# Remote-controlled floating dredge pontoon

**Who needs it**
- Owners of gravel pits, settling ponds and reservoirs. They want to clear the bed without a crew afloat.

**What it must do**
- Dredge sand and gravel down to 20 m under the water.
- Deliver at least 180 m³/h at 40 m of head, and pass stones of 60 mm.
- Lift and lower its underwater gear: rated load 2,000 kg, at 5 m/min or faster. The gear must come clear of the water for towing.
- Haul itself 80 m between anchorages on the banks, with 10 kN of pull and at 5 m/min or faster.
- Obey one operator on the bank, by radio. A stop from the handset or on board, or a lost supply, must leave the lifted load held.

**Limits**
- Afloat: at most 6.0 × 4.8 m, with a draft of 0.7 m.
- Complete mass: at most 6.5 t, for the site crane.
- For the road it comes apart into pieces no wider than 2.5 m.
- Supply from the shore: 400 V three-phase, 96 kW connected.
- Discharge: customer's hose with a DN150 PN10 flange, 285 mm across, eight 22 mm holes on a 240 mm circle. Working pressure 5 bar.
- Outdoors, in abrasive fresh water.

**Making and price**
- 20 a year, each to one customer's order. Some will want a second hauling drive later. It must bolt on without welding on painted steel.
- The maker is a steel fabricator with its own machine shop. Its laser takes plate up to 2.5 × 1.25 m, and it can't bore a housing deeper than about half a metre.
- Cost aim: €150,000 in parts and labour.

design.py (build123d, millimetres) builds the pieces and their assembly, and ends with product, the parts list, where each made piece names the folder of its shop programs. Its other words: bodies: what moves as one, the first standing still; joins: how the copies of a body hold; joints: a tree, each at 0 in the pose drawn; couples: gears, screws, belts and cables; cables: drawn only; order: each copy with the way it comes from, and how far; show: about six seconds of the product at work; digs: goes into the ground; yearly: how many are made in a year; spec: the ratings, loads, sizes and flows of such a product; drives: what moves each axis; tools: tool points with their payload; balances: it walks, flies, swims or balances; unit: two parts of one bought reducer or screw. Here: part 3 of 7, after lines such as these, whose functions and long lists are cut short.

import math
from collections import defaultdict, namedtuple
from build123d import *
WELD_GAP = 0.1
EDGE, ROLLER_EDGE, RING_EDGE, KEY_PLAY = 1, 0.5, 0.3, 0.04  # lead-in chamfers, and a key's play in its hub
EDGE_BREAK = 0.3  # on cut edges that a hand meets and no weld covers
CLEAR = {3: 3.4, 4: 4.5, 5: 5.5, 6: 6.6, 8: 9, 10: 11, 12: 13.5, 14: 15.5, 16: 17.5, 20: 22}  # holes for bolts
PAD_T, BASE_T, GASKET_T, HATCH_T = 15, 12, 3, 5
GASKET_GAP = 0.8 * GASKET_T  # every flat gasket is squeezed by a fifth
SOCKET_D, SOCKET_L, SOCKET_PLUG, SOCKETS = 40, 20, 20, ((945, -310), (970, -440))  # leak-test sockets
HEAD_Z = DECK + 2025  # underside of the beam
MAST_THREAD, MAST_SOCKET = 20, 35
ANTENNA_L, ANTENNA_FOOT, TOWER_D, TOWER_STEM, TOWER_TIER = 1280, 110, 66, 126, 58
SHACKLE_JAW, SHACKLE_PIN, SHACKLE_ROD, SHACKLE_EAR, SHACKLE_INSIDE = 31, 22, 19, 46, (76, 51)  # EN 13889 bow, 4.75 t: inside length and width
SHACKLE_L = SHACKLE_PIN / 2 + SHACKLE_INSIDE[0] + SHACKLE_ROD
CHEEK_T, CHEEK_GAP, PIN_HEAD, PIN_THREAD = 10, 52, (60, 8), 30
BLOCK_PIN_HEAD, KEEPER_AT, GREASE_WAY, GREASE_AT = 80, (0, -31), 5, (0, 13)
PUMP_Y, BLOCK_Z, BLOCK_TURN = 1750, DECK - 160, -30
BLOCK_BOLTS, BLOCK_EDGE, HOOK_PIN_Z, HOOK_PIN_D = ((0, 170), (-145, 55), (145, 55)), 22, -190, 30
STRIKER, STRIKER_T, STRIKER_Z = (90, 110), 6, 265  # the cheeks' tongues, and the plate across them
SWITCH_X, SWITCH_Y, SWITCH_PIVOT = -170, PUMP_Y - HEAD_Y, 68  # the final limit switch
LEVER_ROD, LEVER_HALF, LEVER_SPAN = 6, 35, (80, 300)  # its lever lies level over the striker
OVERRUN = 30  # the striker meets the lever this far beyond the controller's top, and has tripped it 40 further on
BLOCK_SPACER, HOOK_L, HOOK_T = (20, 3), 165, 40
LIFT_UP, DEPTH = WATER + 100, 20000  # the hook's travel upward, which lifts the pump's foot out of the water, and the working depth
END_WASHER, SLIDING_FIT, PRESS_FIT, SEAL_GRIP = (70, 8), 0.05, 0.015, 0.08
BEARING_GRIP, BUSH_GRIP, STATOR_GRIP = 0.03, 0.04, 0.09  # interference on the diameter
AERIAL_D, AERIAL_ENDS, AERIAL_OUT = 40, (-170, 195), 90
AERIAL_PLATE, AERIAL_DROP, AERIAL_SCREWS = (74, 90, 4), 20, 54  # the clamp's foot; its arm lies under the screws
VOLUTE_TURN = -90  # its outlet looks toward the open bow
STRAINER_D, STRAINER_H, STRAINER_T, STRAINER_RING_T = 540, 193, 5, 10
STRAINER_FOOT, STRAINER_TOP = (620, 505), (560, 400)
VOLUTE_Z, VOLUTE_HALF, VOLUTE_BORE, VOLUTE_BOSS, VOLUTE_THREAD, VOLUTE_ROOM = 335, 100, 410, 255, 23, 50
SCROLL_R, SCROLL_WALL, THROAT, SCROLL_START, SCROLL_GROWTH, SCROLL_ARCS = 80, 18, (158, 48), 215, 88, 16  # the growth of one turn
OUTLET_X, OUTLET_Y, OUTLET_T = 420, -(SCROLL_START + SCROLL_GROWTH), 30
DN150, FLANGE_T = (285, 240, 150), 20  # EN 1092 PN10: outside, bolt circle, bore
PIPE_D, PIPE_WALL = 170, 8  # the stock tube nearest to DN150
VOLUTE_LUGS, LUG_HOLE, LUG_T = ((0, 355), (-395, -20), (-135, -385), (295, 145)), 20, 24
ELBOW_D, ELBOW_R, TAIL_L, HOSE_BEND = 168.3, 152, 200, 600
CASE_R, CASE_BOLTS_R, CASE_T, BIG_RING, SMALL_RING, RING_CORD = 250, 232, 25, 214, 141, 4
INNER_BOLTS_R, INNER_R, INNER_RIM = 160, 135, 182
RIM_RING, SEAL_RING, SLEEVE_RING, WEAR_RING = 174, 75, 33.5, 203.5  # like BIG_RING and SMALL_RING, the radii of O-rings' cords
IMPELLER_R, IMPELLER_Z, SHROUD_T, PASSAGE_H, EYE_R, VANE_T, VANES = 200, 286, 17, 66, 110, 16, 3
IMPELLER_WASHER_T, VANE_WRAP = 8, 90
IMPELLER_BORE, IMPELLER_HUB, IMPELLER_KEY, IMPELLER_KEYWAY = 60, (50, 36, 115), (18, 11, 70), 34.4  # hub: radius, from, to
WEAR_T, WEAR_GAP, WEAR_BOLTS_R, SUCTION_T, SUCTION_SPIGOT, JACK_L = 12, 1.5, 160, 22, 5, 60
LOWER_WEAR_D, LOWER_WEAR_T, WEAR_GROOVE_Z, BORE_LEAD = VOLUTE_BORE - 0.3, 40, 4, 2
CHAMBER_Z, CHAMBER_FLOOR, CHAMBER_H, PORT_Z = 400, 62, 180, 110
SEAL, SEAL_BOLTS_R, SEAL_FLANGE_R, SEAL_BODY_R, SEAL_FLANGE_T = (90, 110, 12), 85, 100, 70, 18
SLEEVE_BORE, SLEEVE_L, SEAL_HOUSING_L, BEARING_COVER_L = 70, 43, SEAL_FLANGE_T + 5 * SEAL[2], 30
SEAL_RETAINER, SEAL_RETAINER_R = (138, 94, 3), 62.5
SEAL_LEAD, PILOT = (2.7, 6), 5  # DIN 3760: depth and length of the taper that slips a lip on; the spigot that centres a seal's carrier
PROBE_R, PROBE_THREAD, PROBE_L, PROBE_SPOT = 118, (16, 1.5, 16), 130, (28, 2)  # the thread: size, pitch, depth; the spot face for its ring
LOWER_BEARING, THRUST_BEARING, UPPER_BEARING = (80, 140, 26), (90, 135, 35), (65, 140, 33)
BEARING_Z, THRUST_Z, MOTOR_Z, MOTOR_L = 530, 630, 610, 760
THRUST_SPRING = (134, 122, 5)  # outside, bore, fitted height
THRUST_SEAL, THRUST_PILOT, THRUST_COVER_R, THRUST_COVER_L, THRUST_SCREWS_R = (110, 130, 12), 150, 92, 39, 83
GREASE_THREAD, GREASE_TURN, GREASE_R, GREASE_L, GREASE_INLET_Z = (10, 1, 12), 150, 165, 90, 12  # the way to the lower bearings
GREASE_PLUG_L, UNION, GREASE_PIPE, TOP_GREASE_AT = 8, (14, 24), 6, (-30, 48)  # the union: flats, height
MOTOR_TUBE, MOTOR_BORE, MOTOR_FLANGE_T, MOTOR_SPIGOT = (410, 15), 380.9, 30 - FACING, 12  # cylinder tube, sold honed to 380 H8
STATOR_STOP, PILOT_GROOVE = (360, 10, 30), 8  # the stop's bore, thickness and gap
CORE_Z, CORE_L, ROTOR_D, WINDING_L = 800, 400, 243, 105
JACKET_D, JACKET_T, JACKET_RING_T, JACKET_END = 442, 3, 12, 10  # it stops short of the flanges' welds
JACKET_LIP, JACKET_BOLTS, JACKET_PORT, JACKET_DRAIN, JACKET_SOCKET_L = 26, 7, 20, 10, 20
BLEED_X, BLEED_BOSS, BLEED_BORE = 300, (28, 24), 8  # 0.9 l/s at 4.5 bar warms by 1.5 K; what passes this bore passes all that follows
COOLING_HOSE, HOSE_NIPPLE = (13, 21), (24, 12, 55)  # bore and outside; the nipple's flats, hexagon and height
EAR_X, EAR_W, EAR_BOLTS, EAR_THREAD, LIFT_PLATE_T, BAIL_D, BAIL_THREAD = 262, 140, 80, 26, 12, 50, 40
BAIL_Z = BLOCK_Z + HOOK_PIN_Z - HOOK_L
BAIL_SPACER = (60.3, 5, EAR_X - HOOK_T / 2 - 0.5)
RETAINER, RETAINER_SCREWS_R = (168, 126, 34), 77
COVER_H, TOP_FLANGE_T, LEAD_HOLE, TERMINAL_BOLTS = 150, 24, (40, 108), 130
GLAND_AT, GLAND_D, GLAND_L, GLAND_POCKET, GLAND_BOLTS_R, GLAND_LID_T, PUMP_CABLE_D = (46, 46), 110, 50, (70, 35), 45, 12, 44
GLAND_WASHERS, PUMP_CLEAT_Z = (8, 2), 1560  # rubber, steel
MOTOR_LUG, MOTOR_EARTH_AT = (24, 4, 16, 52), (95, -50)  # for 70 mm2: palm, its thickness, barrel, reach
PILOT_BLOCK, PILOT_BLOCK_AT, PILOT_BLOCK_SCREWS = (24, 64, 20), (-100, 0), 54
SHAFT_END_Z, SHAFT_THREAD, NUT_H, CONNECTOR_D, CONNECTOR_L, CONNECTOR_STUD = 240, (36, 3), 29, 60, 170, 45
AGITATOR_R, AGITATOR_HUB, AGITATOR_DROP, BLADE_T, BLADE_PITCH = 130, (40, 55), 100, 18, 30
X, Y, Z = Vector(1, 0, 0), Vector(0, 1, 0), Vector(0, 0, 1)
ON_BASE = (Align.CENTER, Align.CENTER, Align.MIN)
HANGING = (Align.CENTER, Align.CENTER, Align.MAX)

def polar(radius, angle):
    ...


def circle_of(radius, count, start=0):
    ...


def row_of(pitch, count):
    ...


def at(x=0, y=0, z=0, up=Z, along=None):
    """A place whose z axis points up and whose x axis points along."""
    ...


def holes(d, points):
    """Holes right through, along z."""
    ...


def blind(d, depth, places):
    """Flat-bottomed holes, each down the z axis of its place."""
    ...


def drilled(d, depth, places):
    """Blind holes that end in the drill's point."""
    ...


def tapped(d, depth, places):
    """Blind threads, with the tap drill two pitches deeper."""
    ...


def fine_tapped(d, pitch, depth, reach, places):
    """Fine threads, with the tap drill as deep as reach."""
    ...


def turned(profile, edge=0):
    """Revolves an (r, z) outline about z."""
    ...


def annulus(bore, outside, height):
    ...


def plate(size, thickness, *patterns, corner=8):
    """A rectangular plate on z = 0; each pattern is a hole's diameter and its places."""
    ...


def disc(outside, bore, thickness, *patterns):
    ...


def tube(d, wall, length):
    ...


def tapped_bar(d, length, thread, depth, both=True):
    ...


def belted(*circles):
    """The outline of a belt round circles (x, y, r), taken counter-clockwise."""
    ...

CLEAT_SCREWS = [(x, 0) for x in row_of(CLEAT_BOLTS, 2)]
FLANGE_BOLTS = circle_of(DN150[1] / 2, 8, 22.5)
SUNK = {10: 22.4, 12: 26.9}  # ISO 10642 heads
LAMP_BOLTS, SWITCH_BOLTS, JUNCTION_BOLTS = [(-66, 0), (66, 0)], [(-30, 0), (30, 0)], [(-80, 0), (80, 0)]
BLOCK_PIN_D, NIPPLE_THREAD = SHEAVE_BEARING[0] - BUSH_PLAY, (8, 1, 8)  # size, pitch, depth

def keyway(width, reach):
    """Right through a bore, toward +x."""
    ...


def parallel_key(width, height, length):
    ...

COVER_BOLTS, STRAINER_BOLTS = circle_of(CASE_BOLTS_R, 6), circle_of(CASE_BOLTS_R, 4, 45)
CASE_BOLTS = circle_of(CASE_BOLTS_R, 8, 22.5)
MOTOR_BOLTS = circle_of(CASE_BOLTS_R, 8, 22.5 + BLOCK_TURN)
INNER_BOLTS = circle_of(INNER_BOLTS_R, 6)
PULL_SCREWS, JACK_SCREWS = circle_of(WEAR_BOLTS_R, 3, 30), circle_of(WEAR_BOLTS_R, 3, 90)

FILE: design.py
SEAL_BOLTS, WEAR_SCREWS = circle_of(SEAL_BOLTS_R, 6), circle_of(WEAR_BOLTS_R, 4, 45)
SPIGOT_R, GROOVE = VOLUTE_BORE / 2 - 0.05, (5.4, 3.1)  # an O-ring's groove: width, depth


def ring_groove(radius, face, way=-1):
    with Locations((0, 0, face + min(way, 0) * GROOVE[1])):
        add(disc(2 * radius - RING_CORD + 2 * GROOVE[0], 2 * radius - RING_CORD, GROOVE[1]), mode=Mode.SUBTRACT)


def make_strainer_top():
    with BuildPart() as top:
        add(disc(*STRAINER_TOP, STRAINER_RING_T, (CLEAR[16], STRAINER_BOLTS), (40, COVER_BOLTS)))
        chamfer(top.edges().filter_by(GeomType.CIRCLE).group_by(SortBy.RADIUS)[-1], EDGE_BREAK)  # the rim that it is carried by
    return top.part


SUCTION_H = SUCTION_T + SUCTION_SPIGOT
SUCTION_COVER = [(EYE_R + 12, 0), (CASE_R + 3, 0), (CASE_R + 4, SUCTION_T), (SPIGOT_R, SUCTION_T), (SPIGOT_R, SUCTION_H), (EYE_R, SUCTION_H),
                 (EYE_R, SUCTION_H - 12)]


def make_suction_cover():
    with BuildPart() as cover:
        add(turned(SUCTION_COVER, EDGE))
        holes(CLEAR[16], COVER_BOLTS)
        holes(16, STRAINER_BOLTS)
        holes(CLEAR[12], PULL_SCREWS)
        holes(12, JACK_SCREWS)
        blind(CLEAR[12], SUCTION_SPIGOT, [at(x, y, SUCTION_H) for x, y in JACK_SCREWS])
    return cover.part


def make_lower_wear_plate():
    """Its rim seals in the volute, so that the room under it stays at suction."""
    with BuildPart() as wear:
        add(turned(annulus(2 * EYE_R, LOWER_WEAR_D, LOWER_WEAR_T)))
        chamfer(wear.edges().filter_by(GeomType.CIRCLE).group_by(Axis.Z)[-1].sort_by(SortBy.RADIUS)[-1], EDGE)
        with Locations((0, 0, WEAR_GROOVE_Z)):
            add(disc(VOLUTE_BORE, VOLUTE_BORE - 2 * GROOVE[1], GROOVE[0]), mode=Mode.SUBTRACT)
        holes(12, PULL_SCREWS)
    return wear.part


def make_upper_wear_plate():
    with BuildPart() as wear:
        add(disc(VOLUTE_BORE - 2, 2 * IMPELLER_HUB[0] + 10, WEAR_T))
        with Locations(*[at(x, y, 0, -Z) for x, y in WEAR_SCREWS]):
            CounterSinkHole(CLEAR[10] / 2, SUNK[10] / 2, counter_sink_angle=90)
    return wear.part


def scroll(radius):
    """A round passage that spirals counter-clockwise in equal arcs and leaves along +x."""
    step, arc = SCROLL_GROWTH / SCROLL_ARCS, 360 / SCROLL_ARCS
    with BuildPart() as passage:
        centre = Vector()
        for k in range(SCROLL_ARCS):
            reach, start = SCROLL_START + k * step, Vector(polar(1, arc * k - 90))
            centre -= start * (step if k else 0)
            with BuildSketch(Plane(centre + start * reach, start, Z.cross(start))):
                Circle(radius)
            revolve(axis=Axis(centre, Z), revolution_arc=arc)
        with BuildSketch(Plane((centre.X, OUTLET_Y, 0), -Y, X)):
            Circle(radius)
        extrude(amount=OUTLET_X / 2 - centre.X)
        with Locations(at(OUTLET_X / 2, OUTLET_Y, 0, X, -Y)):
            Cone(radius, radius + DN150[2] / 2 - SCROLL_R + SCROLL_WALL, OUTLET_X / 2 - OUTLET_T, align=ON_BASE)
    return passage.part


def volute_outside():
    with BuildPart() as outside:
        add(scroll(SCROLL_R))
        add(turned([(0, -VOLUTE_HALF), (VOLUTE_BOSS, -VOLUTE_HALF), (VOLUTE_BOSS + 16, 0), (VOLUTE_BOSS, VOLUTE_HALF), (0, VOLUTE_HALF)]))
        with BuildPart(mode=Mode.PRIVATE) as flange:
            with BuildSketch(Plane.XZ.offset(-OUTLET_Y)):
                back, r = OUTLET_X - OUTLET_T, DN150[0] / 2
                Polygon((back, -r), (OUTLET_X, -r), (OUTLET_X, r), (back, r), (back - 4, 0), align=None)
            extrude(amount=r, both=True)
            with Locations(at(OUTLET_X, OUTLET_Y, 0, X)):
                Cylinder(r - 0.01, 4 * OUTLET_T, mode=Mode.INTERSECT)
        add(flange.part)
        with Locations((BLEED_X, OUTLET_Y, 0)):
            Cone(*BLEED_BOSS[::-1], VOLUTE_HALF, align=HANGING)  # on the outlet's crown, where the least sand runs
        for x, y in VOLUTE_LUGS:
            with Locations((x, y, 0)):
                add(turned([(0, -LUG_T / 2), (44, -LUG_T / 2), (45, 0), (44, LUG_T / 2), (0, LUG_T / 2)]))  # lifting and clamping lugs
    return outside.part


def volute_room():
    with BuildPart() as room:
        add(scroll(SCROLL_R - SCROLL_WALL))
        add(turned([(0, -VOLUTE_ROOM), (VOLUTE_BORE / 2, -VOLUTE_ROOM), (VOLUTE_BOSS, -34), (VOLUTE_BOSS, 34), (VOLUTE_BORE / 2, VOLUTE_ROOM), (0, VOLUTE_ROOM)]))
        with Locations(at(OUTLET_X - OUTLET_T, OUTLET_Y, 0, X, -Y)):
            Cylinder(DN150[2] / 2, 3 * OUTLET_T, align=ON_BASE)
        with BuildSketch(Plane.XZ.offset(SCROLL_START)):  # the throat leaves the cutwater blunt
            Ellipse(*THROAT)
            split(bisect_by=Plane.YZ)
        extrude(amount=0.75 * SCROLL_GROWTH)
    return room.part


CLAMP_HOLE = 7  # for a clamping screw on the mill
LUG_CLAMPS = [(x + u, y + v) for x, y in VOLUTE_LUGS for u, v in (polar(26, math.degrees(math.atan2(y, x)) + turn) for turn in (-60, 60))]


def volute_threads():
    """M16 in both bosses, M20 in the outlet's flange. The suction side is +z."""
    return ([at(x, y, VOLUTE_HALF) for x, y in COVER_BOLTS] + [at(x, y, -VOLUTE_HALF, -Z) for x, y in CASE_BOLTS],
            [at(OUTLET_X, OUTLET_Y + y, z, X) for y, z in FLANGE_BOLTS])


PORT_THREAD, PORT_L, PLUG_L = (20, 1.5, 20), 70, 10  # for a DIN 906 plug or a nipple: size, pitch, depth
PROUD = Pos(0, 0, 3)  # a taper thread binds this far short of a flat face
BLEED, BLEED_REACH = at(BLEED_X, OUTLET_Y, -VOLUTE_HALF, -Z), (15, 19, 40)  # depths of its thread, tap drill and bore


def make_volute():
    bosses, outlet = volute_threads()
    with BuildPart() as volute:
        add(volute_outside())
        add(volute_room(), mode=Mode.SUBTRACT)
        holes(VOLUTE_BORE, [(0, 0)])
        with Locations((0, 0, VOLUTE_HALF)):
            Cone(VOLUTE_BORE / 2, VOLUTE_BORE / 2 + BORE_LEAD, BORE_LEAD, align=HANGING, mode=Mode.SUBTRACT)  # leads the wear plate's O-ring in
        fine_tapped(*PORT_THREAD[:2], *BLEED_REACH[:2], [BLEED])
        blind(BLEED_BORE, BLEED_REACH[2], [BLEED])
        ring_groove(BIG_RING, VOLUTE_HALF)
        ring_groove(BIG_RING, -VOLUTE_HALF, 1)
        tapped(16, VOLUTE_THREAD, bosses)
        blind(20, OUTLET_T + 6, outlet)
        holes(LUG_HOLE, VOLUTE_LUGS)
        holes(CLAMP_HOLE, LUG_CLAMPS)
    return volute.part


IMPELLER_H = 2 * SHROUD_T + PASSAGE_H
BALANCE_HOLE, BALANCE_HOLES = 8, circle_of(80, 6, 30)
CLAMP_SINK = (16, 6)  # takes the head of a clamping screw on the mill


def impeller_profile():
    """Both shrouds and the hub, before the passages are cored."""
    hub, start, end = IMPELLER_HUB
    return [(IMPELLER_BORE / 2, start), (hub, start), (hub + 4, IMPELLER_H - SHROUD_T), (EYE_R, IMPELLER_H - SHROUD_T), (EYE_R, 0),
            (IMPELLER_R, 0), (IMPELLER_R, IMPELLER_H), (hub, IMPELLER_H), (hub, end), (IMPELLER_BORE / 2, end)]


def impeller_passages(reach):
    """The room between the shrouds, less three vanes swept back for clockwise running, which keeps the shaft's threads tight."""
    with BuildPart() as passages:
        with BuildSketch(Plane.XY.offset(SHROUD_T)):
            Circle(reach)
            Circle(EYE_R - 20, mode=Mode.SUBTRACT)
            for k in range(VANES):
                turn = k * 360 / VANES
                with BuildLine(mode=Mode.PRIVATE) as camber:
                    ThreePointArc(polar(EYE_R + 10, turn), polar(152, turn + VANE_WRAP / 2), polar(IMPELLER_R - 14, turn + VANE_WRAP))
                SlotArc(camber.wire(), VANE_T, mode=Mode.SUBTRACT)
        extrude(amount=PASSAGE_H)
    return passages.part


def make_impeller():
    with BuildPart() as impeller:
        add(turned(impeller_profile()))
        add(impeller_passages(IMPELLER_R + 10), mode=Mode.SUBTRACT)
        keyway(IMPELLER_KEY[0] + KEY_PLAY, IMPELLER_KEYWAY)
        holes(BALANCE_HOLE, BALANCE_HOLES)
        drilled(*CLAMP_SINK, [at(x, y, IMPELLER_H) for x, y in BALANCE_HOLES])
    return impeller.part


def agitator_body():
    """Its hub hangs from z = 0. Each blade's leading face is pitched, and drives the water down into the bed."""
    radius, height = AGITATOR_HUB
    lead = AGITATOR_DROP * math.tan(math.radians(BLADE_PITCH))
    with BuildPart() as agitator:
        Cone(radius - 3, radius, height, align=HANGING)
        for k in range(3):
            with BuildPart(mode=Mode.PRIVATE) as blade:
                with BuildSketch(Plane.XZ):
                    Polygon((4, 0), (radius - 16, -height + 5), (AGITATOR_R - 45, -AGITATOR_DROP), (AGITATOR_R - 8, -AGITATOR_DROP), (AGITATOR_R, 0), align=None)
                extrude(amount=AGITATOR_R, both=True)
                with BuildSketch(Plane.YZ):
                    Polygon((-lead / 2 - BLADE_T / 2, 0), (lead / 2 - BLADE_T / 2, -AGITATOR_DROP),
                            (lead / 2 + BLADE_T / 2 - 3, -AGITATOR_DROP), (lead / 2 + BLADE_T / 2, 0), align=None)
                extrude(amount=AGITATOR_R, mode=Mode.INTERSECT)
            with Locations(Rot(0, 0, 120 * k)):
                add(blade.part)
        with Locations((0, 0, -AGITATOR_DROP)):
            Cone(AGITATOR_R - 3, AGITATOR_R, AGITATOR_DROP, align=ON_BASE, mode=Mode.INTERSECT)
    return agitator.part


def make_agitator():
    with BuildPart() as agitator:
        add(agitator_body())
        holes(SHAFT_THREAD[0], [(0, 0)])
    return agitator.part


CONNECTOR_THREAD, CONNECTOR_ROOM, RELIEF = 52, 10, (6, 2.2, 2)  # the relief's width, depth and corner radius
TOMMY_HOLE = (14, 35)
CONNECTOR = [(0, -CONNECTOR_STUD), (SHAFT_THREAD[0] / 2, -CONNECTOR_STUD), (SHAFT_THREAD[0] / 2, 0), (CONNECTOR_D / 2, 0), (CONNECTOR_D / 2, CONNECTOR_L), (0, CONNECTOR_L)]


def make_connector():
    """Its stud has the shaft's own thread: the motor's peak torque draws it to 280 MPa, against a yield of 650."""
    width, depth, corner = RELIEF
    with BuildPart() as connector:
        add(turned(CONNECTOR, EDGE))
        with BuildSketch(Plane.XZ):
            with Locations((SHAFT_THREAD[0] / 2 - depth, -width)):
                RectangleRounded(2 * width, width, corner, align=Align.MIN)
        revolve(axis=Axis.Z, mode=Mode.SUBTRACT)
        blind(SHAFT_THREAD[0], CONNECTOR_THREAD, [at(z=CONNECTOR_L)])
        blind(SHAFT_THREAD[0] - SHAFT_THREAD[1], CONNECTOR_THREAD + CONNECTOR_ROOM, [at(z=CONNECTOR_L)])
        blind(TOMMY_HOLE[0], CONNECTOR_D, [at(CONNECTOR_D / 2, 0, TOMMY_HOLE[1], X)])  # for a tommy bar
    return connector.part


IMPELLER_WASHER = annulus(SHAFT_THREAD[0] + 1, 90, IMPELLER_WASHER_T)


def make_impeller_washer():
    return turned(IMPELLER_WASHER, EDGE)


def sleeve_profile(stock=0):
    """Its top end is the nose, which meets the lips first."""
    bore, outside, (deep, long) = (SLEEVE_BORE + 0.04) / 2 - stock, SEAL[0] / 2, SEAL_LEAD
    return [(bore, 0), (outside + stock, 0), (outside + stock, SLEEVE_L - long * (1 + stock / deep)), (outside - deep, SLEEVE_L), (bore, SLEEVE_L)]


def make_shaft_sleeve():
    return turned(sleeve_profile(), EDGE)


CHAMBER_FLANGE = VOLUTE_Z + VOLUTE_HALF - CHAMBER_Z
CHAMBER_GUTTER = (BIG_RING - 6, CHAMBER_FLANGE + CASE_T - 3)  # lets the cutter run out
OIL_CHAMBER = [(SEAL_FLANGE_R + 1, 0), (SPIGOT_R, 0), (SPIGOT_R, CHAMBER_FLANGE), (CASE_R + 4, CHAMBER_FLANGE), (CASE_R + 3, CHAMBER_FLANGE + CASE_T),
               (BIG_RING, CHAMBER_FLANGE + CASE_T), CHAMBER_GUTTER, (INNER_RIM + 8, CHAMBER_GUTTER[1]), (INNER_RIM + 3, CHAMBER_GUTTER[1] + 5),
               (INNER_RIM, CHAMBER_H), (INNER_R, CHAMBER_H),
               (INNER_R, CHAMBER_H - 15), (INNER_R - 3, CHAMBER_H - 15), (INNER_R - 6, CHAMBER_FLOOR + 6), (INNER_R - 12, CHAMBER_FLOOR),
               (SEAL_BODY_R, CHAMBER_FLOOR), (SEAL_BODY_R, SEAL_FLANGE_T + 2), (SEAL_FLANGE_R + 1, SEAL_FLANGE_T + 2)]
PORTS = [Rot(0, 0, angle) * at(INNER_RIM + 3, 0, PORT_Z, X) for angle in (90, 270)]  # oil filling and draining
CHAMBER_THREADS = [(16, 26, [at(x, y, CHAMBER_H) for x, y in INNER_BOLTS]),
                   (10, 18, [at(x, y, SEAL_FLANGE_T + 2, -Z) for x, y in SEAL_BOLTS] + [at(x, y, 0, -Z) for x, y in WEAR_SCREWS])]

def make_oil_chamber():
    with BuildPart() as chamber:
        add(turned(OIL_CHAMBER, EDGE))
        ring_groove(SMALL_RING, CHAMBER_H)
        ring_groove(RIM_RING, CHAMBER_H)  # keeps the water from the screws' holes, which lead into the motor
        ring_groove(SEAL_RING, SEAL_FLANGE_T + 2, 1)
        holes(CLEAR[16], CASE_BOLTS)
        for threads in CHAMBER_THREADS:
            tapped(*threads)
        blind(PORT_THREAD[0], PORT_THREAD[2], PORTS)
        blind(PORT_THREAD[0] - PORT_THREAD[1], PORT_L, PORTS)
    return chamber.part


def taper_thread(d, pitch, length):
    """It hangs from z = 0, and tapers 1 in 16."""
    with BuildPart() as stud:
        Cone(d / 2 - length / 64, d / 2 + length / 64, length, align=HANGING)
        chamfer(stud.edges().filter_by(GeomType.CIRCLE), 0.6 * pitch)
    return stud.part


def taper_plug(d, pitch, length):
    with BuildPart() as plug:
        add(taper_thread(d, pitch, length))
        with Locations((0, 0, -length / 2)):
            add(hexagon(d / 2, length), mode=Mode.SUBTRACT)
    return plug.part


def make_oil_plug():
    return taper_plug(*PORT_THREAD[:2], PLUG_L)


def make_grease_plug():
    return taper_plug(*GREASE_THREAD[:2], GREASE_PLUG_L)


def make_grease_union():
    """Body and nut, shut on the pipe."""
    flats, height = UNION
    with BuildPart() as union:
        add(taper_thread(*GREASE_THREAD[:2], GREASE_PLUG_L))
        Cylinder(flats / 3, height, align=ON_BASE)
        with Locations((0, 0, 1), (0, 0, height - 11)):
            add(hexagon(flats, 9))
        holes(GREASE_PIPE - 2, [(0, 0)])
    return union.part


def make_hose_nipple():
    """Its ferrule is crimped on the hose, and swivels."""
    flats, hexagon_h, height = HOSE_NIPPLE
    with BuildPart() as nipple:
        add(taper_thread(*PORT_THREAD[:2], PLUG_L))
        add(hexagon(flats, hexagon_h))
        Cylinder(flats / 2 - 0.5, height, align=ON_BASE)
        holes(COOLING_HOSE[0] - 1, [(0, 0)])
    return nipple.part


SEAL_HOUSING = [(SEAL[1] / 2 + 1, 0), (SEAL_FLANGE_R, 0), (SEAL_FLANGE_R, SEAL_FLANGE_T), (SEAL_BODY_R - 0.03, SEAL_FLANGE_T),
                (SEAL_BODY_R - 0.03, SEAL_HOUSING_L), (SEAL[1] / 2, SEAL_HOUSING_L), (SEAL[1] / 2, SEAL_FLANGE_T), (SEAL[0] / 2 + 2, SEAL_FLANGE_T),
                (SEAL[0] / 2 + 2, 10), (SEAL[1] / 2 + 1, 10)]
# The seals go in from below, and pressure drives them against the shoulder, which stands clear of the bearing's inner ring
COVER_SPIGOT_R, COVER_FLANGE_T = (LOWER_BEARING[1] - SLIDING_FIT) / 2, BEARING_COVER_L - PILOT
BEARING_COVER = [(SEAL[1] / 2, 0), (SEAL_FLANGE_R, 0), (SEAL_FLANGE_R, COVER_FLANGE_T), (COVER_SPIGOT_R, COVER_FLANGE_T),
                 (COVER_SPIGOT_R, BEARING_COVER_L), (SEAL[1] / 2 + 4, BEARING_COVER_L), (SEAL[1] / 2 + 4, BEARING_COVER_L - 2),
                 (SEAL[0] / 2 + 2, BEARING_COVER_L - 2), (SEAL[0] / 2 + 2, 2 * SEAL[2]), (SEAL[1] / 2, 2 * SEAL[2])]
SINK = (18, 11)  # counterbore for an M10 socket screw
SEAL_RETAINER_SCREWS = circle_of(SEAL_RETAINER_R, 6, 30)
SEAL_RETAINER_THREADS = (5, 12, [at(x, y, SEAL_HOUSING_L) for x, y in SEAL_RETAINER_SCREWS])


def make_seal_housing():
    with BuildPart() as housing:
        add(turned(SEAL_HOUSING, EDGE))
        holes(CLEAR[10], SEAL_BOLTS)
        blind(*SINK, [at(x, y, 0, -Z) for x, y in SEAL_BOLTS])
        tapped(*SEAL_RETAINER_THREADS)
    return housing.part


def make_seal_retainer():
    """Backs the stack of seals against the slurry's pressure."""
    return disc(*SEAL_RETAINER, (CLEAR[5], SEAL_RETAINER_SCREWS))


def make_bearing_cover():
    with BuildPart() as cover:
        add(turned(BEARING_COVER, EDGE))
        holes(CLEAR[10], SEAL_BOLTS)
    return cover.part


HOUSING_GUTTER = (INNER_R + 2, -3)
HOUSING_MOUTH, HOUSING_FLANGE = BEARING_Z - PILOT - MOTOR_Z, CHAMBER_Z + CHAMBER_H - MOTOR_Z
HOUSING_TOP = THRUST_Z + 12 + PILOT - MOTOR_Z


def bearing_housing_profile():
    """z = 0 is the face that the motor stands on."""
    low, flange, spigot, shoulder = HOUSING_MOUTH, HOUSING_FLANGE, MOTOR_BORE / 2 - 0.05, BEARING_Z + 3 * LOWER_BEARING[2] - MOTOR_Z
    seat, thrust, floor = LOWER_BEARING[1] / 2, THRUST_BEARING[1] / 2 + 0.15, THRUST_Z - THRUST_SPRING[2] - MOTOR_Z  # the thrust bearing's seat floats on its spring
    return [(seat, low), (SEAL_FLANGE_R + 2, low), (SEAL_FLANGE_R + 4, flange - MOTOR_SPIGOT), (INNER_R - 0.05, flange - MOTOR_SPIGOT), (INNER_R - 0.05, flange),
            (CASE_R + 4, flange), (CASE_R + 3, 0), (spigot, 0), (spigot, MOTOR_SPIGOT), (spigot - 12, MOTOR_SPIGOT), (spigot - 12, 0),
            (INNER_R + 8, 0), HOUSING_GUTTER, (SEAL_FLANGE_R, HOUSING_GUTTER[1]), (SEAL_FLANGE_R - 4, 1), (THRUST_COVER_R, HOUSING_TOP),
            (THRUST_PILOT / 2, HOUSING_TOP), (THRUST_PILOT / 2, HOUSING_TOP - PILOT), (thrust, HOUSING_TOP - PILOT), (thrust, floor), (seat - 10, floor),
            (seat - 10, shoulder), (seat, shoulder)]


THRUST_SCREWS = circle_of(THRUST_SCREWS_R, 4, GREASE_TURN + 45)
HOUSING_THREADS = [(10, 18, [at(x, y, HOUSING_MOUTH, -Z) for x, y in SEAL_BOLTS]), (6, 14, [at(x, y, HOUSING_TOP) for x, y in THRUST_SCREWS])]
PROBE_BOSS = at(*polar(PROBE_R, BLOCK_TURN - VOLUTE_TURN - 90), HOUSING_GUTTER[1])  # under the stator's groove
PROBE = PROBE_BOSS * Pos(0, 0, -PROBE_SPOT[1])
# Grease goes in at the flange's rim, and by a pipe to the thrust bearing. It sinks through the ball bearings, and the spent grease lifts the lips into the oil
GREASE_PORT, GREASE_RISER, GREASE_INLET = [Rot(0, 0, GREASE_TURN) * place for place in (
    at(CASE_R + 4, 0, HOUSING_FLANGE / 2, X), at(GREASE_R), at(THRUST_COVER_R, 0, GREASE_INLET_Z, X))]
HOUSING_GREASE = ((GREASE_L, GREASE_PORT), (GREASE_THREAD[2] + 2, GREASE_RISER))
INLET_REACH = THRUST_COVER_R - THRUST_BEARING[1] / 2


def make_bearing_housing():
    with BuildPart() as housing:
        add(turned(bearing_housing_profile(), EDGE))
        ring_groove(BIG_RING, 0)
        ring_groove(SEAL_RING, HOUSING_MOUTH, 1)
        holes(CLEAR[16], INNER_BOLTS + MOTOR_BOLTS)
        for threads in HOUSING_THREADS:
            tapped(*threads)
        blind(*PROBE_SPOT, [PROBE_BOSS])
        fine_tapped(*PROBE_THREAD, PROBE_L, [PROBE])
        for reach, place in HOUSING_GREASE:
            fine_tapped(*GREASE_THREAD, reach, [place])
    return housing.part


def thrust_cover_profile():
    """z = 0 is the housing's top. The seal goes in from below."""
    spigot, room, seat = (THRUST_PILOT - SLIDING_FIT) / 2, THRUST_BEARING[1] / 2 + 2.5, THRUST_SEAL[1] / 2
    lip, back, ceiling = THRUST_SEAL[0] / 2 + 2, THRUST_COVER_L - 3, THRUST_Z + THRUST_BEARING[2] + 3 - MOTOR_Z - HOUSING_TOP
    return [(room, -PILOT + 0.5), (spigot, -PILOT + 0.5), (spigot, 0), (THRUST_COVER_R, 0), (THRUST_COVER_R, THRUST_COVER_L), (lip, THRUST_COVER_L),
            (lip, back), (seat, back), (seat, ceiling), (room, ceiling)]


def make_thrust_cover():
    """Shuts the lower bearings' grease in."""
    with BuildPart() as cover:
        add(turned(thrust_cover_profile(), EDGE))
        holes(CLEAR[6], THRUST_SCREWS)
        fine_tapped(*GREASE_THREAD, INLET_REACH, [GREASE_INLET])
    return cover.part


def make_moisture_probe():
    """Its electrode reaches down to where water gathers under the oil."""
    d, _, depth = PROBE_THREAD
    with BuildPart() as probe:
        add(turned([(0, -PROBE_L), (3, -PROBE_L), (3, 4 - depth), (d / 2, 4 - depth), (d / 2, 3), (5, 3), (5, 25), (0, 25)]))
        with Locations((0, 0, 3)):
            add(hexagon(19, 8))
    return probe.part


def make_thrust_spring():
    """A wave spring, drawn plain at its fitted height. Through the thrust bearing it carries the rotor's weight."""
    return disc(*THRUST_SPRING)


MOTOR_SEATS = ((0, 2 * MOTOR_SPIGOT), (CORE_Z - MOTOR_Z, MOTOR_L))


def make_motor_tube():
    """Honed tube's bore is true within 0.05 a side, and the welds outside it only draw it in, so that 0.45 a side cleans up.
    It is ground as one with its flanges, in place of a casting or raw tube, which the shop has no machine to bore"""
    with BuildPart() as body:
        add(tube(*MOTOR_TUBE, MOTOR_L))
        for start, end in MOTOR_SEATS:
            blind(MOTOR_BORE, end - start, [at(z=end)])
    return body.part


def make_stator_stop():
    """An open ring; the probe's lead passes its gap."""
    bore, thickness, gap = STATOR_STOP
    with BuildPart() as ring:
        add(disc(MOTOR_TUBE[0] - 2 * (MOTOR_TUBE[1] + WELD_GAP), bore, thickness))
        with Locations((0, -bore / 2)):
            Box(gap, gap, 2 * thickness, mode=Mode.SUBTRACT)
    return ring.part


def ear_threads():
    return [at(side * EAR_X, y, MOTOR_FLANGE_T / 2, side * X) for side in (-1, 1) for y in row_of(EAR_BOLTS, 2)]


def make_motor_flange():
    """Its top is the ground face, which an O-ring seals on."""
    with BuildPart() as flange:
        with BuildSketch():
            Circle(CASE_R + 3)
            Rectangle(2 * EAR_X, EAR_W)  # ears for the lifting plates
            Circle(MOTOR_TUBE[0] / 2 + WELD_GAP, mode=Mode.SUBTRACT)
        extrude(amount=MOTOR_FLANGE_T)
        holes(16, CASE_BOLTS)
        tapped(16, EAR_THREAD, ear_threads())
    return flange.part


JACKET_Z, JACKET_L = MOTOR_FLANGE_T + JACKET_END, MOTOR_L - 2 * (MOTOR_FLANGE_T + JACKET_END)
SEAM_X = (JACKET_D + JACKET_LIP) / 2  # the middle of each lip
JACKET_PORT_Z, RING_SPAN = JACKET_L - 60, JACKET_L - 30
RINGS_Z = [JACKET_L / 2 + z for z in row_of(RING_SPAN, 2)]  # their middles, level with the end bolts
JACKET_HOLES = [(JACKET_PORT, 90, JACKET_PORT_Z), *[(CLEAR[6], 90, z) for z in RINGS_Z],  # size, angle, height
                *[(JACKET_DRAIN, angle, RINGS_Z[0] + (JACKET_RING_T + JACKET_DRAIN) / 2) for angle in (45, 135)]]
SEAM_BOLTS = [(2, y) for y in row_of(RING_SPAN / (JACKET_BOLTS - 1), JACKET_BOLTS)]
RING_W = (JACKET_D - MOTOR_TUBE[0]) / 2 - JACKET_T
RING_THREADS = [at(0, side * (JACKET_D / 2 - JACKET_T), JACKET_RING_T / 2, side * Y) for side in (-1, 1)]


def make_cooling_jacket():
    """One of two halves, which come off for cleaning. Water runs in at the top of one and over at the top of the other; the sand leaves by the drains."""
    with BuildPart() as jacket:
        with BuildSketch() as section:
            Circle(JACKET_D / 2)
            Rectangle(JACKET_D + 2 * JACKET_LIP, GASKET_GAP + 2 * JACKET_T)
            Circle(JACKET_D / 2 - JACKET_T, mode=Mode.SUBTRACT)
            with Locations((0, GASKET_GAP / 2)):
                Rectangle(2 * JACKET_D, JACKET_D, align=(Align.CENTER, Align.MIN), mode=Mode.INTERSECT)
            for y, radius in ((GASKET_GAP / 2 + JACKET_T, JACKET_T), (GASKET_GAP / 2, 2 * JACKET_T)):
                fillet([v for v in section.vertices() if abs(v.Y - y) < 0.01 and JACKET_D / 2 - 2 * JACKET_T < abs(v.X) < JACKET_D / 2], radius)
        extrude(amount=JACKET_L)
        blind(CLEAR[8], JACKET_T, [at(side * (SEAM_X + x), GASKET_GAP / 2 + JACKET_T, JACKET_L / 2 + z, Y) for side in SIDES for x, z in SEAM_BOLTS])
        for d, angle, z in JACKET_HOLES:
            blind(d, 3 * JACKET_T, [Rot(0, 0, angle) * at(JACKET_D / 2, 0, z, X)])
    return jacket.part


def make_jacket_ring():
    with BuildPart() as ring:
        add(disc(JACKET_D - 2 * JACKET_T, MOTOR_TUBE[0] + 2 * WELD_GAP, JACKET_RING_T))
        blind(6, RING_W, RING_THREADS)
    return ring.part


def make_jacket_gasket():
    return plate((JACKET_LIP, JACKET_L), GASKET_T, (CLEAR[8], SEAM_BOLTS), corner=0)


def make_jacket_socket():
    return disc(SOCKET_D, PORT_THREAD[0], JACKET_SOCKET_L)


SHIELD_HUB, SHIELD_RELIEF = 45, (60, 8)  # the relief's radius and level; it clears the shaft's end
SHIELD_BORE, SHIELD_SEAT = UPPER_BEARING[1] + 0.04, SHIELD_HUB - UPPER_BEARING[2]
SHIELD_UNDERSIDE, SHIELD_MOUTH = (RETAINER[0] / 2 + 2, -MOTOR_SPIGOT), SHIELD_HUB + PILOT
END_SHIELD = [(0, -SHIELD_RELIEF[1]), (SHIELD_RELIEF[0], -SHIELD_RELIEF[1]), (SHIELD_RELIEF[0], -SHIELD_SEAT), (SHIELD_BORE / 2, -SHIELD_SEAT),
              (SHIELD_BORE / 2, -SHIELD_MOUTH), (RETAINER[0] / 2, -SHIELD_MOUTH), SHIELD_UNDERSIDE,
              (MOTOR_BORE / 2 - 0.05, -MOTOR_SPIGOT), (MOTOR_BORE / 2 - 0.05, 0), (CASE_R + 4, 0), (CASE_R + 3, CASE_T), (0, CASE_T)]
TERMINAL_SCREWS = [(x, 0) for x in row_of(TERMINAL_BOLTS, 2)]
PILOT_SCREWS = [(0, y) for y in row_of(PILOT_BLOCK_SCREWS, 2)]
RETAINER_SCREWS = circle_of(RETAINER_SCREWS_R, 4, 45)
SHIELD_THREADS = [(12, 21, [at(x, y, CASE_T) for x, y in INNER_BOLTS]), (8, 16, [at(x, y, CASE_T) for x, y in TERMINAL_SCREWS]),
                  (10, 19, [at(*MOTOR_EARTH_AT, CASE_T)]), (4, 10, [at(*PILOT_BLOCK_AT, CASE_T) * Pos(x, y) for x, y in PILOT_SCREWS]),
                  (6, 14, [at(x, y, -SHIELD_MOUTH, -Z) for x, y in RETAINER_SCREWS])]
TOP_NIPPLE = at(*TOP_GREASE_AT, CASE_T)  # over the rollers


def make_end_shield():
    with BuildPart() as shield:
        add(turned(END_SHIELD, EDGE))
        ring_groove(BIG_RING, 0, 1)
        ring_groove(SMALL_RING, CASE_T)
        holes(CLEAR[16], CASE_BOLTS)
        holes(LEAD_HOLE[0], [(0, -LEAD_HOLE[1])])
        for threads in SHIELD_THREADS:
            tapped(*threads)
        fine_tapped(*NIPPLE_THREAD, NIPPLE_THREAD[2] + 2, [TOP_NIPPLE])
        blind(GREASE_WAY, CASE_T + SHIELD_SEAT, [TOP_NIPPLE])
    return shield.part


def retainer_profile():
    """z = 0 is the shield's mouth, and z runs down. The seal goes in from the bearing's side."""
    (outside, room, length), spigot, seat, lip = RETAINER, (UPPER_BEARING[1] - PRESS_FIT) / 2, SEAL[1] / 2, SEAL[0] / 2 + 2
    back = length - 3
    return [(room / 2, -PILOT), (spigot, -PILOT), (spigot, 0), (outside / 2, 0), (outside / 2, length), (lip, length), (lip, back), (seat, back),
            (seat, back - SEAL[2]), (room / 2, back - SEAL[2])]


def make_bearing_retainer():
    """A cup that holds the roller bearing's outer ring and its grease, with room for what is spent between overhauls."""
    with BuildPart() as cup:
        add(turned(retainer_profile(), EDGE))
        holes(CLEAR[6], RETAINER_SCREWS)
    return cup.part


TOP_COVER = [(INNER_R - 5, 0), (INNER_RIM, 0), (INNER_RIM - 1, TOP_FLANGE_T), (INNER_R + 14, TOP_FLANGE_T), (INNER_R + 11, TOP_FLANGE_T + 3), (INNER_R + 7, COVER_H - 10), (INNER_R - 3, COVER_H),
             (0, COVER_H), (0, COVER_H - 28), (INNER_R - 17, COVER_H - 28), (INNER_R - 9, COVER_H - 36)]
GLAND_BOLTS, SPOT_FACE = circle_of(GLAND_BOLTS_R, 4), (20, 2)
COVER_THREADS, CABLE_HOLE = (8, 16, [at(GLAND_AT[0] + x, GLAND_AT[1] + y, COVER_H) for x, y in GLAND_BOLTS]), PUMP_CABLE_D + 4
GUN_PORT = at(*TOP_GREASE_AT, COVER_H)  # a grease gun reaches the nipple through it


def make_top_cover():
    with BuildPart() as cover:
        add(turned(TOP_COVER))
        holes(CLEAR[12], INNER_BOLTS)
        blind(*SPOT_FACE, [at(x, y, TOP_FLANGE_T) for x, y in INNER_BOLTS])
        drilled(*CLAMP_SINK, [at(x, y, 0, -Z) for x, y in INNER_BOLTS])
        holes(CABLE_HOLE, [GLAND_AT])
        tapped(*COVER_THREADS)
        fine_tapped(*PORT_THREAD, PORT_L, [GUN_PORT])
    return cover.part


GLAND_STACK = 3 * GLAND_WASHERS[0] + 2 * GLAND_WASHERS[1]
GLAND_BODY = [(PUMP_CABLE_D / 2 + 2, 0), (GLAND_D / 2, 0), (GLAND_D / 2, GLAND_L), (GLAND_POCKET[0] / 2, GLAND_L),
              (GLAND_POCKET[0] / 2, GLAND_L - GLAND_POCKET[1]), (PUMP_CABLE_D / 2 + 2, GLAND_L - GLAND_POCKET[1])]
GLAND_NOSE = GLAND_POCKET[1] - GLAND_STACK + 3  # squeezes the rubber washers by an eighth
GLAND_LID = [(PUMP_CABLE_D / 2 + 2, -GLAND_NOSE), (GLAND_POCKET[0] / 2 - 0.2, -GLAND_NOSE), (GLAND_POCKET[0] / 2 - 0.2, 0), (GLAND_D / 2, 0),
             (GLAND_D / 2, GLAND_LID_T), (PUMP_CABLE_D / 2 + 2, GLAND_LID_T)]


def gland_ring(profile):
    with BuildPart() as ring:
        add(turned(profile, EDGE))
        holes(CLEAR[8], GLAND_BOLTS)
    return ring.part


def make_gland_body():
    return gland_ring(GLAND_BODY)


def make_gland_lid():
    return gland_ring(GLAND_LID)


def make_gland_gasket():
    return disc(GLAND_D, CABLE_HOLE, GASKET_T, (CLEAR[8], GLAND_BOLTS))


def make_rubber_washer():
    return disc(GLAND_POCKET[0], PUMP_CABLE_D, GLAND_WASHERS[0])


def make_steel_washer():
    return disc(GLAND_POCKET[0] - 1, PUMP_CABLE_D + 3, GLAND_WASHERS[1])


STUD_D, STUD_H, STUD_SEAT, STUD_PITCH = 10, 42, 22, (38, 40)
PHASES_X = row_of(STUD_PITCH[0], 3)
STUDS = [(x, y) for x in PHASES_X for y in row_of(STUD_PITCH[1], 2)]
TERMINAL_LINK = (20, 3)  # width, thickness


def make_terminal_board():
    with BuildPart() as board:
        add(plate((TERMINAL_BOLTS + 24, 80), 12, (CLEAR[8], TERMINAL_SCREWS)))
        with GridLocations(*STUD_PITCH, 3, 2):
            Cylinder(10, STUD_SEAT, align=ON_BASE)
            Cylinder(STUD_D / 2, STUD_H, align=ON_BASE)
    return board.part


def make_terminal_link():
    """Bridges one phase from the cable's stud to the stator's."""
    width, thickness = TERMINAL_LINK
    return plate((width, STUD_PITCH[1] + width), thickness, (CLEAR[STUD_D], [(0, y) for y in row_of(STUD_PITCH[1], 2)]))


def make_pilot_block():
    width, length, height = PILOT_BLOCK
    with BuildPart() as block:
        add(plate((width, length), 8, (CLEAR[4], PILOT_SCREWS), corner=3))
        Box(width, PILOT_BLOCK_SCREWS - 10, height, align=ON_BASE)
        blind(6, 6, [at(x, y, height) for x in row_of(width / 2, 2) for y in row_of(10, 4)])
    return block.part


LIFT_BOLTS = [(y, z) for y in row_of(EAR_BOLTS, 2) for z in (MOTOR_FLANGE_T / 2, MOTOR_L - MOTOR_FLANGE_T / 2)]


def make_lifting_plate():
    top = BAIL_Z - MOTOR_Z
    with BuildPart() as lift:
        extrude(belted((10 - EAR_W / 2, -5, 10), (EAR_W / 2 - 10, -5, 10), (0, top, EAR_W / 2)), amount=LIFT_PLATE_T, dir=Z)
        holes(CLEAR[16], LIFT_BOLTS)
        holes(CLEAR[20], [(0, top)])
        holes(8, [(y, PUMP_CLEAT_Z - MOTOR_Z + x) for x, y in CLEAT_SCREWS])
    return lift.part


def make_bail():
    return tapped_bar(BAIL_D, 2 * EAR_X, 20, BAIL_THREAD)


def make_bail_spacer():
    """Keeps the hook in the middle of the bail."""
    return tube(*BAIL_SPACER)


def make_hose_tail():
    return tube(PIPE_D, PIPE_WALL, TAIL_L)


def make_elbow():
    """Starts along +z at the origin and turns toward +x."""
    with BuildPart() as elbow:
        with BuildSketch():
            Circle(ELBOW_D / 2)
            Circle(PIPE_D / 2 - PIPE_WALL, mode=Mode.SUBTRACT)
        revolve(axis=Axis((ELBOW_R, 0, 0), Y), revolution_arc=90)
    return elbow.part


def make_outlet_flange():
    """DN150 PN10, bored to the pipe's inside; the elbow is welded on its back."""
    return disc(DN150[0], PIPE_D - 2 * PIPE_WALL, FLANGE_T, (CLEAR[20], FLANGE_BOLTS))


def make_pump_stator():
    """Shrunk into the warm housing, down to its stop; a groove in its back passes the probe's lead."""
    bore, r = ROTOR_D / 2 + 1, (MOTOR_BORE + STATOR_GRIP) / 2
    with BuildPart() as stator:
        add(turned([(bore + 16, -WINDING_L), (r - 24, -WINDING_L), (r - 12, -WINDING_L + 15), (r - 12, 0), (r - 2, 0), (r, 2), (r, CORE_L), (r - 12, CORE_L),
                    (r - 12, CORE_L + WINDING_L - 15), (r - 24, CORE_L + WINDING_L), (bore + 16, CORE_L + WINDING_L), (bore + 6, CORE_L),
                    (bore, CORE_L), (bore, 0), (bore + 6, 0)]))
        with Locations((0, -r)):
            Box(PILOT_GROOVE, 2 * PILOT_GROOVE, CORE_L, align=ON_BASE, mode=Mode.SUBTRACT)
    return stator.part


HUB_Z, SLEEVE_Z = IMPELLER_Z + IMPELLER_HUB[1], IMPELLER_Z + IMPELLER_HUB[2]
UPPER_BEARING_Z = MOTOR_Z + MOTOR_L - SHIELD_HUB
KEY_Z, KEY_X = (HUB_Z + SLEEVE_Z) / 2, IMPELLER_BORE / 2 - 7
SLEEVE_RINGS_Z = [SLEEVE_Z + (k + 0.5) * SLEEVE_L for k in range(3)]


def make_pump_rotor():
    """Bought on its shaft, which is longer than the lathe."""
    collar, neck, (deep, long) = THRUST_Z + THRUST_BEARING[2], UPPER_BEARING_Z - 14, SEAL_LEAD
    steps = [(SHAFT_THREAD[0], SHAFT_END_Z), (IMPELLER_BORE - 0.03, HUB_Z + 1), (SLEEVE_BORE, SLEEVE_Z + 1),
             (LOWER_BEARING[0] + BEARING_GRIP, BEARING_Z + 1), (THRUST_BEARING[0] + BEARING_GRIP, BEARING_Z + 3 * LOWER_BEARING[2]),
             (THRUST_SEAL[0], collar), (ROTOR_D - 20, CORE_Z - 30), (ROTOR_D, CORE_Z), (ROTOR_D - 20, CORE_Z + CORE_L),
             (SEAL[0], CORE_Z + CORE_L + 30), (80, neck), (UPPER_BEARING[0] + BEARING_GRIP, UPPER_BEARING_Z), (0, UPPER_BEARING_Z + UPPER_BEARING[2])]
    outline = [(0, SHAFT_END_Z)] + [point for (d, z), (_, top) in zip(steps, steps[1:]) for point in ((d / 2, z), (d / 2, top))] + [(0, steps[-1][1])]
    with BuildPart() as rotor:
        add(turned(outline))
        with BuildSketch(Plane.XZ):  # each grease seal slips on over a taper
            for r, z, way in ((THRUST_SEAL[0] / 2, collar, 1), (SEAL[0] / 2, neck, -1)):
                Polygon(*[(r - deep, z), (r, z), (r, z + way * long)][::way], align=None)
        revolve(axis=Axis.Z, mode=Mode.SUBTRACT)
        with Locations((KEY_X, 0, KEY_Z)):
            add(parallel_key(IMPELLER_KEY[0] - PRESS_FIT, *IMPELLER_KEY[1:]), mode=Mode.SUBTRACT)
        with Locations(*[(0, 0, z - GROOVE[0] / 2) for z in SLEEVE_RINGS_Z]):
            add(disc(SLEEVE_BORE + 2, SLEEVE_BORE - 2 * GROOVE[1], GROOVE[0]), mode=Mode.SUBTRACT)  # an O-ring under each sleeve
    return rotor.part


def make_impeller_key():
    return parallel_key(*IMPELLER_KEY)


# ---------------------------------------------------------------- other bought parts

def make_inner_ring(size):
    bore, outside, width = size
    return turned(annulus(bore, bore + 0.3 * (outside - bore), width), 0.5)


def make_outer_ring(size):
    """With its balls or rollers, drawn as one band."""
    bore, outside, width = size
    race, shoulder = (bore + 0.3 * (outside - bore)) / 2 + 0.05, (bore + 0.7 * (outside - bore)) / 2
    return turned([(race, 2), (shoulder, 2), (shoulder, 0), (outside / 2, 0), (outside / 2, width), (shoulder, width), (shoulder, width - 2), (race, width - 2)], 0.5)


def make_thrust_seat():
    bore, outside, height = THRUST_BEARING
    return turned([(bore / 2 + 1.5, 0), (outside / 2, 0), (outside / 2, 11), (outside / 2 - 3, 11), (outside / 2 - 3, height - 11), (bore / 2 + 1.5, height - 11)])


def make_thrust_washer():
    bore, outside, height = THRUST_BEARING
    return turned([(r, z + height - 11) for r, z in annulus(bore, outside, 11)])


def make_lip_seal(size=SEAL):
    """Its back is z = 0; its open side, which must face the pressure, is toward +z."""
    bore, outside, width = size[0], size[1] + SEAL_GRIP, size[2]
    return turned([(bore / 2 + 1, 0), (outside / 2, 0), (outside / 2, width), (outside / 2 - 2, width), (outside / 2 - 2, 2), (bore / 2 + 3, 2),
                   (bore / 2 + 3, width - 2), (bore / 2, width - 3)])


def make_v_ring():
    r, stretch = SEAL[0] / 2, 1.5
    return turned([(r - stretch, 0), (r + 6, 0), (r + 6, 4), (r + 3, 5), (r + 8, 8), (r + 7, 9), (r - stretch, 6)])


def make_o_ring(radius):
    with BuildPart() as ring:
        Torus(radius, RING_CORD / 2)
    return ring.part


def make_hook():
    """Eye hook with its latch shut; the eye's axis is z, and the hook hangs toward -y."""
    seat = BAIL_D / 2 + 5
    with BuildPart() as hook:
        with BuildSketch():
            add(belted((0, 0, 42), (14, seat - HOOK_L + 95, 30)))
            add(belted((0, -HOOK_L, seat + 45), (14, seat - HOOK_L + 95, 30)))
            with Locations((0, 5 - HOOK_L)):
                Circle(seat, mode=Mode.SUBTRACT)
            with BuildLine():
                Polyline((-20, 15 - HOOK_L), (10, 15 - HOOK_L), (4, 80 - HOOK_L), (-14, 95 - HOOK_L), (-48, 30 - HOOK_L), close=True)
            make_face(mode=Mode.SUBTRACT)
        extrude(amount=HOOK_T / 2, both=True)
        Cylinder(32, CHEEK_GAP - 1)
        holes(HOOK_PIN_D + 0.5, [(0, 0)])
    return hook.part


SHACKLE_W = SHACKLE_JAW + 2 * SHACKLE_ROD


def make_shackle():
    """Bow shackle: its pin lies along z, its bow hangs toward -y."""
    ear, bow = (SHACKLE_JAW + SHACKLE_ROD) / 2, (SHACKLE_INSIDE[1] + SHACKLE_ROD) / 2
    centre = bow + SHACKLE_ROD / 2 - SHACKLE_L
    with BuildPart() as shackle:
        with BuildLine(Plane.YZ) as path:
            crown = CenterArc((centre, 0), bow, 70, 220)
            for end, side in ((0, 1), (1, -1)):
                Spline(crown @ end, (0, side * ear), tangents=((crown % end) * -side, (1, 0)))
        with BuildSketch(Plane.XZ):
            with Locations((0, ear)):
                Circle(SHACKLE_ROD / 2 - 0.5)
        sweep(path=path.line)
        with Locations((0, 0, -ear), (0, 0, ear)):
            Cylinder(SHACKLE_EAR / 2, SHACKLE_ROD)
        holes(SHACKLE_PIN + 0.5, [(0, 0)])
    return shackle.part


def make_shackle_bolt():
    with BuildPart() as bolt:
        add(hexagon(32, 14))
        Cylinder(SHACKLE_PIN / 2, SHACKLE_W + 28, align=HANGING)
    return bolt.part


def make_thimble():
    """The rope's eye round its thimble, and the pressed ferrule."""
    with BuildPart() as thimble:
        with BuildSketch():
            add(belted((0, 8, 32), (0, -75, 12)))
            add(belted((0, 8, 18), (0, -45, 3)), mode=Mode.SUBTRACT)
            with Locations((0, -105)):
                Rectangle(26, 56)
        extrude(amount=7, both=True)
    return thimble.part


def make_antenna():
    return turned([(0, 0), (14, 0), (14, 20), (12, 24), (7, ANTENNA_L - 2), (0, ANTENNA_L)])


def make_antenna_foot():
    return turned([(0, -30), (MAST_THREAD / 2, -30), (MAST_THREAD / 2, 0), (30, 0), (30, 12), (26, 12), (26, 40), (30, 40), (30, 52), (17, 60),
                   (17, ANTENNA_FOOT), (0, ANTENNA_FOOT)])


def make_tower_stem():
    return turned([(0, -30), (MAST_THREAD / 2, -30), (MAST_THREAD / 2, 0), (28, 0), (28, 10), (13, 14), (13, TOWER_STEM - 36),
                   (TOWER_D / 2, TOWER_STEM - 24), (TOWER_D / 2, TOWER_STEM), (0, TOWER_STEM)])


def make_tower_tier():
    return turned([(0, 0), (TOWER_D / 2, 0), (TOWER_D / 2, TOWER_TIER), (0, TOWER_TIER)], 2)


AERIAL_HOLES = [(x, AERIAL_DROP) for x in row_of(AERIAL_SCREWS, 2)]
IN_CLAMP = at(z=AERIAL_OUT, up=Y)


def make_stub_aerial():
    """The foot of its clamp lies on z = 0, and the rod stands along y."""
    low, high = AERIAL_ENDS
    with BuildPart() as aerial:
        add(plate(AERIAL_PLATE[:2], AERIAL_PLATE[2], (CLEAR[6], AERIAL_HOLES), corner=5))
        Cylinder(12, AERIAL_OUT, align=ON_BASE)
        with Locations(IN_CLAMP):
            Cylinder(AERIAL_D / 2 + 3, 28)
            add(turned([(0, low), (AERIAL_D / 2, low), (AERIAL_D / 2, high), (0, high)], 3))
    return aerial.part


def make_floodlight():
    with BuildPart() as lamp:
        add(plate((155, 50), 5, (CLEAR[8], LAMP_BOLTS), corner=6))
        Box(24, 30, 60, align=ON_BASE)
        with Locations(Location((0, 0, 95), (75, 0, 0))):
            add(plate((110, 90), 25, corner=16))
            Cone(28, 42, 35, align=HANGING)
    return lamp.part


SWITCH_AXLE = at(0, 0, SWITCH_PIVOT, Y)


def make_limit_switch():
    """Its plate lies on z = 0, and z runs down."""
    with BuildPart() as switch:
        add(plate((90, 40), 5, (CLEAR[8], SWITCH_BOLTS), corner=6))
        Box(34, 40, 85, align=ON_BASE)
        blind(10.1, 30, [SWITCH_AXLE * Pos(0, 0, 20)])
    return switch.part


def make_limit_lever():
    """A rod bent to a hairpin, which the striker lifts across its length."""
    level = HEAD_Z - (BLOCK_Z + LIFT_UP + STRIKER_Z + STRIKER_T + OVERRUN) - LEVER_ROD / 2
    near, far = LEVER_SPAN
    with BuildPart() as lever:
        with BuildLine() as rod:
            FilletPolyline((0, LEVER_HALF, SWITCH_PIVOT), (near, LEVER_HALF, level), (far, LEVER_HALF, level), (far, -LEVER_HALF, level),
                           (near, -LEVER_HALF, level), radius=20)
        with BuildSketch(Plane(rod.wire() @ 0, z_dir=rod.wire() % 0)):
            Circle(LEVER_ROD / 2)
        sweep(path=rod.line)
        with Locations(SWITCH_AXLE):
            add(turned([(0, -9.9), (5, -9.9), (5, 20.1), (11, 20.1), (11, LEVER_HALF + 7), (0, LEVER_HALF + 7)]))
    return lever.part


GREASE_NIPPLE_D = 8  # thread, major diameter
GREASE_NIPPLE_DEEP = 5.5  # length of the thread

GREASE_NIPPLE_AF = 9  # hexagon, across flats
GREASE_NIPPLE_BODY = 3  # height of the hexagon
GREASE_NIPPLE_ANGLE = 0  # the head's lean from the thread's axis
GREASE_NIPPLE_Z = 3  # height at which the head's axis leaves the thread's
GREASE_NIPPLE_OUT = 0  # along the head's axis to its foot
GREASE_NIPPLE_HEAD = 6.5  # diameter of the head's bead, which the coupler grips
